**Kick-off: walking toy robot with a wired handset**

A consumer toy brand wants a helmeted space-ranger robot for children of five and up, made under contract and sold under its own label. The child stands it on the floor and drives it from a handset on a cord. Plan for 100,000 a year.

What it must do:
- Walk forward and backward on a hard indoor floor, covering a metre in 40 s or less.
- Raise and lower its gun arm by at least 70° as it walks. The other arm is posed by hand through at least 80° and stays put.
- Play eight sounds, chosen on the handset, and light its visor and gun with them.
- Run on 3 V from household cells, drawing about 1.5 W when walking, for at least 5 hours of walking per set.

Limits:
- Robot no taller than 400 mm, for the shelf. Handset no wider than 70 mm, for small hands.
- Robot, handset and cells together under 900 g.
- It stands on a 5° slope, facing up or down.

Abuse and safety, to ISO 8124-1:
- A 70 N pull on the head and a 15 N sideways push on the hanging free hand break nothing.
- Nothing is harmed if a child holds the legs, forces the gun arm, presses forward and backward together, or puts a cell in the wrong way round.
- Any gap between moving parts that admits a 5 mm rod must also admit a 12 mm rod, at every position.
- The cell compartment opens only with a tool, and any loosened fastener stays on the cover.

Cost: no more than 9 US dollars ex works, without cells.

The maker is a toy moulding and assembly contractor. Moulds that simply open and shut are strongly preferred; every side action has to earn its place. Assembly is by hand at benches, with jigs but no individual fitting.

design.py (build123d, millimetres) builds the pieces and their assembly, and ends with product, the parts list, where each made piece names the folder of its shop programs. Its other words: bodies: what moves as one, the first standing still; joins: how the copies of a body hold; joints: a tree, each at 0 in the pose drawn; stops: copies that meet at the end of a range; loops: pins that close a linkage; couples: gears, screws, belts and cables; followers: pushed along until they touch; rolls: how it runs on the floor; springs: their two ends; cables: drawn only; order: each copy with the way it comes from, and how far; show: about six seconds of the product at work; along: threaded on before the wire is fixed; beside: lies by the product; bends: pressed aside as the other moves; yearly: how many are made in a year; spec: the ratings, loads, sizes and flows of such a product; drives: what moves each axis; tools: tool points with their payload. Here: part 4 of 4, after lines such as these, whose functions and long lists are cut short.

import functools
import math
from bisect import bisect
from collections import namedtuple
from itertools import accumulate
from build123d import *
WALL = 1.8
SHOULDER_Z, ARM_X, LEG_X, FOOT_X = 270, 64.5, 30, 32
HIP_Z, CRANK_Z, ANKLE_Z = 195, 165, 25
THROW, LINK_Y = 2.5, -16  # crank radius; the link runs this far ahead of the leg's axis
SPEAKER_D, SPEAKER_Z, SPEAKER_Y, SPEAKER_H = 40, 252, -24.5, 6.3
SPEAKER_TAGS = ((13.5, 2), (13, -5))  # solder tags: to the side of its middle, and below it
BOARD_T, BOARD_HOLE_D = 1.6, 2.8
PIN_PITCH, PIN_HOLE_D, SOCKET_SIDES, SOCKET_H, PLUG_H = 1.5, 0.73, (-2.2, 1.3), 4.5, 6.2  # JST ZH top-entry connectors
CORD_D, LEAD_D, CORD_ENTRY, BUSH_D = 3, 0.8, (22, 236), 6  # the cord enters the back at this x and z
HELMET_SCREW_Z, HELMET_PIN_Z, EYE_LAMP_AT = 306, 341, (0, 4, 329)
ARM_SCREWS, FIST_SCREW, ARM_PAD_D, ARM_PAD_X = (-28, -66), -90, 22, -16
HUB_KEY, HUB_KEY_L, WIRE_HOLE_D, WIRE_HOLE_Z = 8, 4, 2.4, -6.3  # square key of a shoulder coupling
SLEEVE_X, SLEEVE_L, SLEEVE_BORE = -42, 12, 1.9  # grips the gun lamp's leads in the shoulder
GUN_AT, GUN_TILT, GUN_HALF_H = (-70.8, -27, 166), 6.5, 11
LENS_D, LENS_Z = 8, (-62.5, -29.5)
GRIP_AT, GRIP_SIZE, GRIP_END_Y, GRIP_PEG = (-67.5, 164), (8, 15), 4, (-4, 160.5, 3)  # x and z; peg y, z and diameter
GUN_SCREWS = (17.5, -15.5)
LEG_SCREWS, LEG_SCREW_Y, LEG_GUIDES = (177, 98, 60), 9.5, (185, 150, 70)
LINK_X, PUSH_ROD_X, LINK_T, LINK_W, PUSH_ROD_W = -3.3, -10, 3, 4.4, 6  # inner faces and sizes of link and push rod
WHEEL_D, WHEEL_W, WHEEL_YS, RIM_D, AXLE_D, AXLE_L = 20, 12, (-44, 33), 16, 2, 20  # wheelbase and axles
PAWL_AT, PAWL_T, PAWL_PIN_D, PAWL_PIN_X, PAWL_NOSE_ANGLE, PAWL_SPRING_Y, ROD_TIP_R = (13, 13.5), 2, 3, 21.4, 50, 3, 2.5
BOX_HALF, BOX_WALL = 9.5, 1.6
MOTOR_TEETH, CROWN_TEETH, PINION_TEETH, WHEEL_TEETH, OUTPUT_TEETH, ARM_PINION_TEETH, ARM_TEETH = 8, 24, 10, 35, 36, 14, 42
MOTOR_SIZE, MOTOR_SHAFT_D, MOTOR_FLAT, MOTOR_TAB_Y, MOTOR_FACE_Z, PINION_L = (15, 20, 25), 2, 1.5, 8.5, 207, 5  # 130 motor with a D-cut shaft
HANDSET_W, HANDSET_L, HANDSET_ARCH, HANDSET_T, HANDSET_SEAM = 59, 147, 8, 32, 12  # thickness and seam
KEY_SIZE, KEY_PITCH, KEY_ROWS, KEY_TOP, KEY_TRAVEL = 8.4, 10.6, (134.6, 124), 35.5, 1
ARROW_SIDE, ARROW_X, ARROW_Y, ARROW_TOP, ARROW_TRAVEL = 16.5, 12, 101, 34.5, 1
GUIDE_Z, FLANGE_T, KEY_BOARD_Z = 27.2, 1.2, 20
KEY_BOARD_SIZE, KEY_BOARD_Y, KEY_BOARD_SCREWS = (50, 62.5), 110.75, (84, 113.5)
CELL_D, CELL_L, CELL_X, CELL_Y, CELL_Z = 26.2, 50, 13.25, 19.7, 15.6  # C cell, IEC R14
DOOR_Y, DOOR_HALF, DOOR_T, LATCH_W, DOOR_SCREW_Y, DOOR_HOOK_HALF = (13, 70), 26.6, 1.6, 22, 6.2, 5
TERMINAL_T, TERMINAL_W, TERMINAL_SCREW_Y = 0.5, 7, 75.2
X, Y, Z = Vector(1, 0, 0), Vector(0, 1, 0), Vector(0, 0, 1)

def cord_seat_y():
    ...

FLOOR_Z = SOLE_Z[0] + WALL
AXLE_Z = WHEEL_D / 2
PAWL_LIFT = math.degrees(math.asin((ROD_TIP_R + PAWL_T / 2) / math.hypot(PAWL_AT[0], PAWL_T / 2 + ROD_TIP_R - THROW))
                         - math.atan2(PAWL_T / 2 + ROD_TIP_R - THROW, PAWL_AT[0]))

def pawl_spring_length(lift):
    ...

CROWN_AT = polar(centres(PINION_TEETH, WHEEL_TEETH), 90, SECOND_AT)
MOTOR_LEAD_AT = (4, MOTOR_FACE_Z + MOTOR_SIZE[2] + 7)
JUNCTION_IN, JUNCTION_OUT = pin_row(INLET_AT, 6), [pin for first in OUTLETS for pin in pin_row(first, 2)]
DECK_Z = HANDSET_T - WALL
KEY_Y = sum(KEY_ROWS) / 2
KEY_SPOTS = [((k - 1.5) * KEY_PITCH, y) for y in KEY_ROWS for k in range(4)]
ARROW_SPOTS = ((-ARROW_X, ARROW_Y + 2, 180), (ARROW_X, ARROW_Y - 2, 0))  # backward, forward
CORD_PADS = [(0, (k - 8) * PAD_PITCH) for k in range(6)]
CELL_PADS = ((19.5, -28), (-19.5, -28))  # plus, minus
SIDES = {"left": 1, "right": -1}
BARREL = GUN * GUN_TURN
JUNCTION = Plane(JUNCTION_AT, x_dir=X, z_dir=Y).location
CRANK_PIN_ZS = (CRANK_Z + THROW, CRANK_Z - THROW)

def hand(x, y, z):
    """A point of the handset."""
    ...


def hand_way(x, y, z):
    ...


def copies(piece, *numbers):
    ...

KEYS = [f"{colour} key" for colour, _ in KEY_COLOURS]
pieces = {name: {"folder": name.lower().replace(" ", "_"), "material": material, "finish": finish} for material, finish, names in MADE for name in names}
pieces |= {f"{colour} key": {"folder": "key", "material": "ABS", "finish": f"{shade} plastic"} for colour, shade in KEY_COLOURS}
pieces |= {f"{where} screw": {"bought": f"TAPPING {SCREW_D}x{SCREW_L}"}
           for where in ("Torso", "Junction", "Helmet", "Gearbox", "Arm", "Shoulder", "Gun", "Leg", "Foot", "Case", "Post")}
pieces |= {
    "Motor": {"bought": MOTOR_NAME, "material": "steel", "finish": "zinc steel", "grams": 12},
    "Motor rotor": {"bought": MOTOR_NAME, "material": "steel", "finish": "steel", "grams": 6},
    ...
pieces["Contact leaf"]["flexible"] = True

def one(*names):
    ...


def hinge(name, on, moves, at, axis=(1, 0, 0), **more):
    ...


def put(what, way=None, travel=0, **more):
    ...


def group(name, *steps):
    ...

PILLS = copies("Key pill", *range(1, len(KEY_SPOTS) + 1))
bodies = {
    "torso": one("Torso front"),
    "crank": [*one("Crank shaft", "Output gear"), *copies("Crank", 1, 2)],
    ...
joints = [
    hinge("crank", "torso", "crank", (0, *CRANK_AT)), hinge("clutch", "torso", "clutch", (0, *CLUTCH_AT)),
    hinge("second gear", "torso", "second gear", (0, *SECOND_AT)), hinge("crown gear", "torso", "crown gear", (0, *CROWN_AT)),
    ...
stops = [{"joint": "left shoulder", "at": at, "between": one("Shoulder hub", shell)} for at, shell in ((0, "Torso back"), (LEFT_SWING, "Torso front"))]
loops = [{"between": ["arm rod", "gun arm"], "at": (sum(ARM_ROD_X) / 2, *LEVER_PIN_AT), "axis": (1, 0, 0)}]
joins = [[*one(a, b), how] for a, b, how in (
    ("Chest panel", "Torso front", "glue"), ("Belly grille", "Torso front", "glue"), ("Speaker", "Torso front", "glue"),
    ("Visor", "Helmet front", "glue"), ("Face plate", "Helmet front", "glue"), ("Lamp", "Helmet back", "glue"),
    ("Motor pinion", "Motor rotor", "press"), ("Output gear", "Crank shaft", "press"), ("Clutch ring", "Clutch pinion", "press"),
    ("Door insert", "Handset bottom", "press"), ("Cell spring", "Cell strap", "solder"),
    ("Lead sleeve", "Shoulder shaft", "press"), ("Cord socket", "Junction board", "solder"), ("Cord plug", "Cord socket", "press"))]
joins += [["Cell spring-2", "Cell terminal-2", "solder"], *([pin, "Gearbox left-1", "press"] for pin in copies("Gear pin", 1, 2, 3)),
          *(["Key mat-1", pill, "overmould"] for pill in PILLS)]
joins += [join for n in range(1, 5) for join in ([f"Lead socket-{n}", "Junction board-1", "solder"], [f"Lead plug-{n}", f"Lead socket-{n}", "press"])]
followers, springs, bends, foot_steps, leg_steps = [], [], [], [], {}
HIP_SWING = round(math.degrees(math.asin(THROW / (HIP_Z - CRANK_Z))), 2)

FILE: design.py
for n, (side, s) in enumerate(SIDES.items(), 1):
    Side, foot_x = side.title(), s * FOOT_X
    link_x, rod_x = (s * (LEG_X + x + LINK_T / 2) for x in (LINK_X, PUSH_ROD_X))
    leg_fixings, foot_fixings = copies("Leg screw", *range(3 * n - 2, 3 * n + 1)), copies("Foot screw", *range(4 * n - 3, 4 * n + 1))
    pair, spring = (2 * n - 1, 2 * n), f"{Side} pawl spring-1"
    bodies |= {f"{side} leg": [*one(f"{Side} leg outer", f"{Side} leg inner"), f"Knee cover-{n}", *leg_fixings],
               f"{side} link": [f"Leg link-{n}"], f"{side} push rod": [f"Push rod-{n}"], f"{side} pawl": [f"Pawl-{n}"],
               f"{side} foot": [f"Foot upper-{n}", f"Sole-{n}", *foot_fixings, *copies("Ankle pin", *pair), *copies("Axle", *pair), spring]}
    lift = PAWL_LIFT * (s < 0)
    joints += [hinge(f"{side} hip", "torso", f"{side} leg", (s * LEG_X, 0, HIP_Z), range=[-HIP_SWING, HIP_SWING]),
               hinge(f"{side} ankle", f"{side} leg", f"{side} foot", (foot_x, 0, ANKLE_Z), range=[-HIP_SWING, HIP_SWING]),
               hinge(f"{side} link", "torso", f"{side} link", (link_x, LINK_Y, HIP_Z)),
               {"name": f"{side} push rod", "type": "slide", "on": f"{side} leg", "moves": f"{side} push rod", "at": (rod_x, 0, LEG_GUIDES[1]),
                "axis": (0, 0, -s), "range": [0, 2 * THROW]},
               hinge(f"{side} pawl", f"{side} foot", f"{side} pawl", (foot_x, *PAWL_AT), range=[-lift, PAWL_LIFT - lift + 0.5])]
    loops += [{"between": [f"{side} push rod", "crank"], "at": (rod_x, 0, CRANK_PIN_ZS[n - 1]), "axis": (1, 0, 0)},
              {"between": [f"{side} link", f"{side} foot"], "at": (link_x, LINK_Y, ANKLE_Z), "axis": (1, 0, 0)}]
    followers.append({"joint": f"{side} pawl", "between": [f"Pawl-{n}", f"Push rod-{n}"], "toward": -1})
    stops += [{"joint": f"{side} hip", "at": at, "between": one(f"{Side} leg inner", f"Gearbox {side}")} for at in (-HIP_SWING, HIP_SWING)]
    # The pawl has no ratchet: its nose is a shoe that brakes the tyre both ways by friction
    stops.append({"joint": f"{side} pawl", "at": -lift, "between": [f"Pawl-{n}", f"Tyre-{2 * n}"]})
    springs.append({"copy": spring, "from": [f"{side} foot", (foot_x, PAWL_SPRING_Y, FLOOR_Z)],
                    "to": [f"{side} pawl", (foot_x, PAWL_SPRING_Y, FLOOR_Z + pawl_spring_length(lift))]})
    joins += [[f"Knee cover-{n}", f"{Side} leg outer-1", "glue"], [f"Crank-{n}", "Crank shaft-1", "press"],
              [f"Bearing bush-{n}", f"Gearbox {side}-1", "press"], ["Hip rod-1", f"Gearbox {side}-1", "press"],
              *([f"{contact}-{n}", "Handset board-1", "solder"] for contact in ("Contact leaf", "Rest contact", "Live contact"))]
    for k, end, y in zip(pair, ("front", "rear"), WHEEL_YS):
        bodies[f"{side} {end} wheel"] = [f"Wheel-{k}", f"Tyre-{k}"]
        joints.append(hinge(f"{side} {end} wheel", f"{side} foot", f"{side} {end} wheel", (foot_x, y, AXLE_Z)))
        joins += [[f"Tyre-{k}", f"Wheel-{k}", "press"], [f"Ankle pin-{k}", f"Foot upper-{n}", "press"]]  # the tyre is stretched on
        foot_steps.append(group(f"wheel {k}", put(f"Wheel-{k}"), put(f"Tyre-{k}", X, 15), put(f"Axle-{k}", X, 20)))
    foot_steps.append(group(f"{side} foot", put(f"Sole-{n}"), *(put(f"@wheel {k}", Z, 20) for k in pair), put(spring, Z, 12), put(f"Pawl-{n}", Z, 15),
                            put(f"Foot upper-{n}", Z, 25), put(foot_fixings, -Z, 30)))
    # Each leg is built open on the gearbox, so that link and push rod go onto their pins in plain view, and the link then hangs ready for its ankle pin.
    leg_steps[side] = [put(f"{Side} leg inner-1", X * s, 35), put([f"Leg link-{n}", f"Push rod-{n}"], X * s, 25), put(f"{Side} leg outer-1", X * s, 20),
                       put(leg_fixings, X * s, 30), put(f"Hip clip-{n}", Z, 8), put(f"Knee cover-{n}", -Y, 20), put(f"@{side} foot", -Z, 35),
                       put(copies("Ankle pin", *pair), X, 60)]

# Keys sink on the domes of the mat, and each arrow button bends a leaf from its rest contact to its live one.
for name, copy, (x, y), travel, spring, floor in (
        *((name.lower(), f"{name}-1", spot, KEY_TRAVEL, "Key mat-1", "Key mat-1") for name, spot in zip(KEYS, KEY_SPOTS)),
        *((name, f"Arrow button-{n}", ARROW_SPOTS[n - 1][:2], ARROW_TRAVEL, f"Contact leaf-{n}", "Handset board-1")
          for n, name in ((1, "back button"), (2, "forward button")))):
    bodies[name] = [copy]
    joints.append({"name": name, "type": "slide", "on": "torso", "moves": name, "at": hand(x, y, DECK_Z), "axis": hand_way(0, 0, -1), "range": [0, travel]})
    stops += [{"joint": name, "at": 0, "between": [copy, "Handset top-1"]}, {"joint": name, "at": travel, "between": [copy, floor]}]
    bends.append([spring, copy])

BEHIND = hand_way(0, 0, -1)
order = [
    group("motor", put(one("Motor", "Motor rotor")), put("Motor pinion-1", -Z, 10)),
    group("output", put("Crank shaft-1"), put("Output gear-1", -X, 25)),
    group("clutch", put("Clutch pinion-1"), *(put(piece, -X, 10) for piece in one("Clutch wheel", "Clutch spring", "Clutch ring"))),
    group("gearbox lid", put("Gearbox right-1"), put("Bearing bush-2", -X, 12)),
    group("gearbox", put("Gearbox left-1"), put("Bearing bush-1", X, 12), put(copies("Gear pin", 1, 2, 3), -X, 20),
          *(put(piece, -X, 28) for piece in ("Second gear-1", "Crown gear-1", "@output", "@clutch",
                                             *one("Arm gear", "Arm lever", "Arm rod"), "@motor", "@gearbox lid", copies("Gearbox screw", 1, 2, 3, 4))),
          put("Crank-1", X, 12), put("Crank-2", -X, 12), put("Hip rod-1", -X, 55)),
    *foot_steps,
    group("gun light", put("Muzzle lens-1"), put("Lamp-2", Z.rotate(Axis.Y, GUN_TILT), 12)),
    group("gun", put("Gun top-1"), put("@gun light", Y, 12), put("Gun bottom-1", Y, 15), put(copies("Gun screw", 1, 2), Y, 20)),
    group("right shoulder", put("Right arm inner-1"), put("Shoulder shaft-1", X, 8), put("Shoulder screw-2", -X, 20), put("Lead sleeve-1", -X, 18)),
    group("gun arm", put("Right arm outer-1"), put("@gun", X, 35), put("@right shoulder", X, 25), put(copies("Arm screw", 3, 4, 5), X, 22)),
    group("left shoulder", put("Shoulder hub-1"), put("Friction ring-1", X, 8), put("Left arm inner-1", X, 8), put("Shoulder screw-1", X, 20)),
    group("left arm", put("Left arm outer-1"), put("Left hand-1", -X, 25), put("@left shoulder", -X, 15), put(copies("Arm screw", 1, 2), -X, 22)),
    group("works", put("@gearbox"), *leg_steps["right"], *leg_steps["left"], put("@gun arm", -X, 25)),
    group("skull", put("Helmet back-1"), put("Lamp-1", -Y, 15)),
    group("head", put("Helmet front-1"), put("Visor-1", Y, 28), put("Face plate-1", Y, 28), put("@skull", Y, 20), put("Helmet screw-1", Y, 40)),
    # The cord comes with its plug on, and is drawn out through the back by its bare end, which is then soldered in the handset.
    group("back", put("Torso back-1"), put("Cord bush-1", Y, 12), put("Cord stop-1", -Y, 10)),
    group("contacts", put("Handset board-1"),
          *(put(copies(piece, 1, 2), hand_way(0, 0, 1), 8) for piece in ("Live contact", "Contact leaf", "Rest contact"))),
    group("strap", put("Cell strap-1"), put("Cell spring-1", hand_way(0, 1, 0), 8)),
    group("minus terminal", put("Cell terminal-2"), put("Cell spring-2", hand_way(0, -1, 0), 8)),
    group("keypad", put(PILLS), put("Key mat-1", hand_way(0, 0, 1), 6)),
    group("rear shell", put("Handset bottom-1"), put("Door insert-1", hand_way(0, 0, 1), 8)),
    group("handset", put("Handset top-1"), put([*one(*KEYS), *copies("Arrow button", 1, 2)], BEHIND, 25), put("@keypad", BEHIND, 20),
          put("@contacts", BEHIND, 20), put("Cell terminal-1", BEHIND, 15), put("@minus terminal", BEHIND, 15), put("@strap", BEHIND, 15),
          put(copies("Post screw", 1, 2, 3, 4, 5), BEHIND, 20), put("Cord bush-2", BEHIND, 10), put("Cord stop-2", BEHIND, 10),
          put("@rear shell", BEHIND, 15), put(copies("Case screw", *range(1, 7)), BEHIND, 30), put(copies("Cell", 1, 2), BEHIND, 32),
          put("Battery door-1", turn={"at": hand(0, DOOR_Y[1], WALL), "axis": hand_way(1, 0, 0), "angle": 25},
              path=[hand_way(0, -4, -2), hand_way(0, 0, -10)]),
          put("Door screw-1", BEHIND, 14)),
    group("junction", put("Junction board-1"), put(["Cord socket-1", *copies("Lead socket", 1, 2, 3, 4)], Y, 6)),
    put("Torso front-1"), put(one("Chest panel", "Belly grille"), Y, 35), put("Speaker-1", Y, 30), put("@junction", Y, 20),
    put(copies("Junction screw", 1, 2), Y, 25), put("@works", Y, 90), put("@left arm", Y, 30), put("@head", Y, 30),
    put(["Cord plug-1", *copies("Lead plug", 1, 2, 3, 4)], Y, 12), put("@back", Y, 50), put(copies("Torso screw", *range(1, 7)), Y, 55),
    put("@handset", X, 40)]


def cable(d, finish, first, last, points, arm=()):
    """A cable through points of the torso and then of the gun arm; it starts along first and ends along last."""
    at = [Vector(p) for p in (*points, *arm)]
    ways = [first, *((b - a).normalized() + (c - b).normalized() for a, b, c in zip(at, at[1:], at[2:])), last]
    neat = lambda v: [round(x, 2) for x in v]
    return {"d": d, "finish": finish,
            "through": [["torso" if k < len(points) else "gun arm", neat(p), neat(Vector(way).normalized())] for k, (p, way) in enumerate(zip(at, ways))]}


def plug_pin(spot):
    return (JUNCTION * Location((*spot, BOARD_T + PLUG_H))).position


def barrel(x, y, z):
    return (BARREL * Location((x, y, z))).position


# Supply: one rail of 3 V from the two C cells, through a resettable fuse of 1.1 A on the handset board; D1 trips it if the cells lie the wrong way.
# There is no main switch: the speech chip sleeps on a few microamperes until a key is pressed, and letting go of a button cuts the drive.
# Motor, 0.5 A walking and 0.9 A with the clutch slipping: the two changeover leaves drive it either way by cores 1 and 2, and short it to stop it.
# Speaker, 0.22 A at the peaks: transistor Q1 and 4.7 ohm, by cores 3 and 4. Eye lamp and gun lamp, 15 mA each: transistor Q2, by cores 5 and 6.
# The junction board in the chest passes each pair on. Leads
CORD_IN_ROBOT, CORD_IN_HANDSET = (CORD_ENTRY[0], 10, CORD_ENTRY[1]), hand(0, KEY_Y - 4, HANDSET_SEAM)
CORD_LAY = ((25, 53, 254), (42, 46, 284), (72, 33, 308), (89, 30, 363), (108, 30, 416), (146, 30, 450),
            (180, 30, 434), (192, 28, 392), (188, 14, 320), (166, -12, 236))
UP_HANDSET, ONTO_BOARD = hand_way(0, 1, 0), hand_way(0, 0, 1)
cables = [cable(CORD_D, "black rubber", Y, -Vector(UP_HANDSET), [
    CORD_IN_ROBOT, *((CORD_ENTRY[0], cord_seat_y() + out, CORD_ENTRY[1]) for out in (-4, 6, 9)), *CORD_LAY,
    *(hand(0, HANDSET_L + HANDSET_ARCH + out, HANDSET_SEAM) for out in (16, 7, -5)), CORD_IN_HANDSET])]
for k, (colour, inlet, (x, y)) in enumerate(zip(("red", "blue", "yellow", "white", "orange", "green"), JUNCTION_IN, CORD_PADS)):
    pin, lane = plug_pin(inlet), CORD_ENTRY[0] + (5 - k) * (LEAD_D + 0.1)
    slack = [(lane, 6, 243), (lane, 8, 261), (lane, 3.5, 268), (lane, -1, 261), (lane, -1, pin.Z + 7)]  # so that the back can be laid aside
    cables += [cable(LEAD_D, f"{colour} plastic", -Y, -Y, [CORD_IN_ROBOT, *slack, pin]),
               cable(LEAD_D, f"{colour} plastic", -Vector(UP_HANDSET), ONTO_BOARD, [CORD_IN_HANDSET, hand(x, KEY_BOARD_Y + y, KEY_BOARD_Z)])]
for k, (s, finish) in enumerate(((1, "red plastic"), (-1, "black plastic"))):
    (u, v), (pad_x, pad_y), (hole_y, hole_z), side = SPEAKER_TAGS[k], CELL_PADS[k], MOTOR_LEAD_AT, s * 0.45
    to_motor = [(18 + side, -side, 230), (14.5, hole_y - 0.4 - side, hole_z - 0.8), (BOX_HALF - 0.8, hole_y - side, hole_z - 0.4),
                *([] if s > 0 else [(4, 9, 236.5), (3.2, 15, 235.8)]), (1, CROWN_AT[0] - s * MOTOR_TAB_Y, MOTOR_FACE_Z + MOTOR_SIZE[2] + 2.6)]
    to_speaker = [(18.5, -1 - side, 237), (18 + side, -4, 249), (u, SPEAKER_Y + SPEAKER_H, SPEAKER_Z - v)]
    to_eyes = [(16.3 + side, 1, 243), (14 + side, 11, 261), (6 + side, 14.5, 271), (2 + side, 10.3, 277.6), (1 + side, 5.5, 282.3), (2 + 2 * side, 3.5, 291),
               (6.5 + side, 5, HELMET_SCREW_Z), (s * 1.1, 7.5, 320), (s * 1.1, 7.5, EYE_LAMP_AT[2] - 0.3)]
    to_shoulder = [(12.5, 1, 248 + side), (11.5, 14, 257 + side), (0, 20 + side, 259), (-17, 11 + side, 254)]
    to_muzzle = [*((x, side, SHOULDER_Z + WIRE_HOLE_Z) for x in (-36, SLEEVE_X, SLEEVE_X - SLEEVE_L, -57)), (-63, 4 + side, 257),
                 *((side - ARM_X, 7, SHOULDER_Z + z) for z in ARM_SCREWS), (side - 65.5, 6.2, SHOULDER_Z + FIST_SCREW), (side - 67, 9, 171),
                 *((GRIP_AT[0] + side, y, GRIP_AT[1] + 3) for y in (5, 0, -18)),
                 barrel(4 + side, 0, -6), barrel(5.6 + side, -2, GUN_SCREWS[1]), barrel(0.4 + 2 * side, 0, -22), barrel(s * 1.25, 0, LENS_Z[1] + 5.2)]
    from_cell, past_screw = hand(s * (CELL_X + 2), CELL_Y + CELL_L + TERMINAL_T, CELL_Z + 1.5), hand(s * (CELL_X + 3), TERMINAL_SCREW_Y + 3, CELL_Z)
    cables += [cable(LEAD_D, finish, UP_HANDSET, ONTO_BOARD, [from_cell, past_screw, hand(pad_x, KEY_BOARD_Y + pad_y, KEY_BOARD_Z)]),
               cable(LEAD_D, finish, Y, -X - Z if s > 0 else Y - X, [plug_pin(JUNCTION_OUT[k]), *to_motor]),
               cable(LEAD_D, finish, Y, -Y, [plug_pin(JUNCTION_OUT[2 + k]), *to_speaker]),
               cable(LEAD_D, finish, Y, Z, [plug_pin(JUNCTION_OUT[5 - k]), *to_eyes]),
               cable(LEAD_D, finish, Y, barrel(0, 0, -1) - barrel(0, 0, 0), [plug_pin(JUNCTION_OUT[7 - k]), *to_shoulder], to_muzzle)]

WALK_TURNS = ARM_TEETH / ARM_PINION_TEETH  # turns of the crank while the gun rises and falls once
STEP = 2 * THROW * (HIP_Z - ANKLE_Z) / (HIP_Z - CRANK_Z)

product = {
    "name": "Remote-controlled walking toy robot",
    "yearly": 100000,
    "pieces": pieces, "bodies": bodies, "joins": joins, "joints": joints, "stops": stops, "loops": loops,
    "couples": [
        {"follows": "clutch", "drive": "crank", "ratio": -OUTPUT_TEETH / PINION_TEETH, "between": one("Clutch pinion", "Output gear")},
        {"follows": "second gear", "drive": "clutch", "ratio": -WHEEL_TEETH / PINION_TEETH, "between": one("Second gear", "Clutch wheel")},
        {"follows": "crown gear", "drive": "second gear", "ratio": -WHEEL_TEETH / PINION_TEETH, "between": one("Crown gear", "Second gear")},
        {"follows": "motor", "drive": "crown gear", "ratio": -CROWN_TEETH / MOTOR_TEETH, "between": one("Motor pinion", "Crown gear")},
        {"follows": "arm gear", "drive": "crank", "ratio": -ARM_PINION_TEETH / ARM_TEETH, "between": one("Arm gear", "Output gear")}],
    "followers": followers, "springs": springs, "bends": bends,
    # 1 mN m at 8,000 rpm through 132:1, at 61% for four pairs of teeth and their pins; the clutch slips at the peak, with 1.2 mN m at the motor
    "drives": [{"joint": "crank", "by": one("Motor", "Motor rotor"), "rated": 0.08, "peak": 0.11, "speed": 360}],
    "tools": [{"on": "Muzzle lens-1", "at": tuple((BARREL * Location((0, 0, LENS_Z[0]))).position), "payload_kg": 0}],
    "rolls": {"along": (0, -1, 0),
              "wheels": [[f"{side} {end} wheel", f"Tyre-{2 * i + j + 1}"] for i, side in enumerate(SIDES) for j, end in enumerate(("front", "rear"))]},
    "beside": ["Handset bottom-1"],
    "cables": cables, "order": order,
    "show": [{"move": {"forward button": ARROW_TRAVEL}, "seconds": 0.3},
             {"move": {"crank": -360 * WALK_TURNS, "roll": round(2 * WALK_TURNS * STEP)}, "seconds": WALK_TURNS, "steady": True},
             {"move": {"forward button": 0, "red key": KEY_TRAVEL}, "seconds": 0.3}, {"light": True, "seconds": 0.7},
             {"move": {"red key": 0, "left shoulder": 70}, "seconds": 1.2}],
    "spec": {"grams": 730,
             "size": [None, None, 350], "volts": 3, "watts": 1.5,
             # A toy's pull test, on the head, and a child's push on the hanging hand
             "loads": [{"on": "Helmet front-1", "newtons": 70, "way": (0, 0, 1)}, {"on": "Left hand-1", "newtons": 15, "way": (1, 0, 0)}]}}
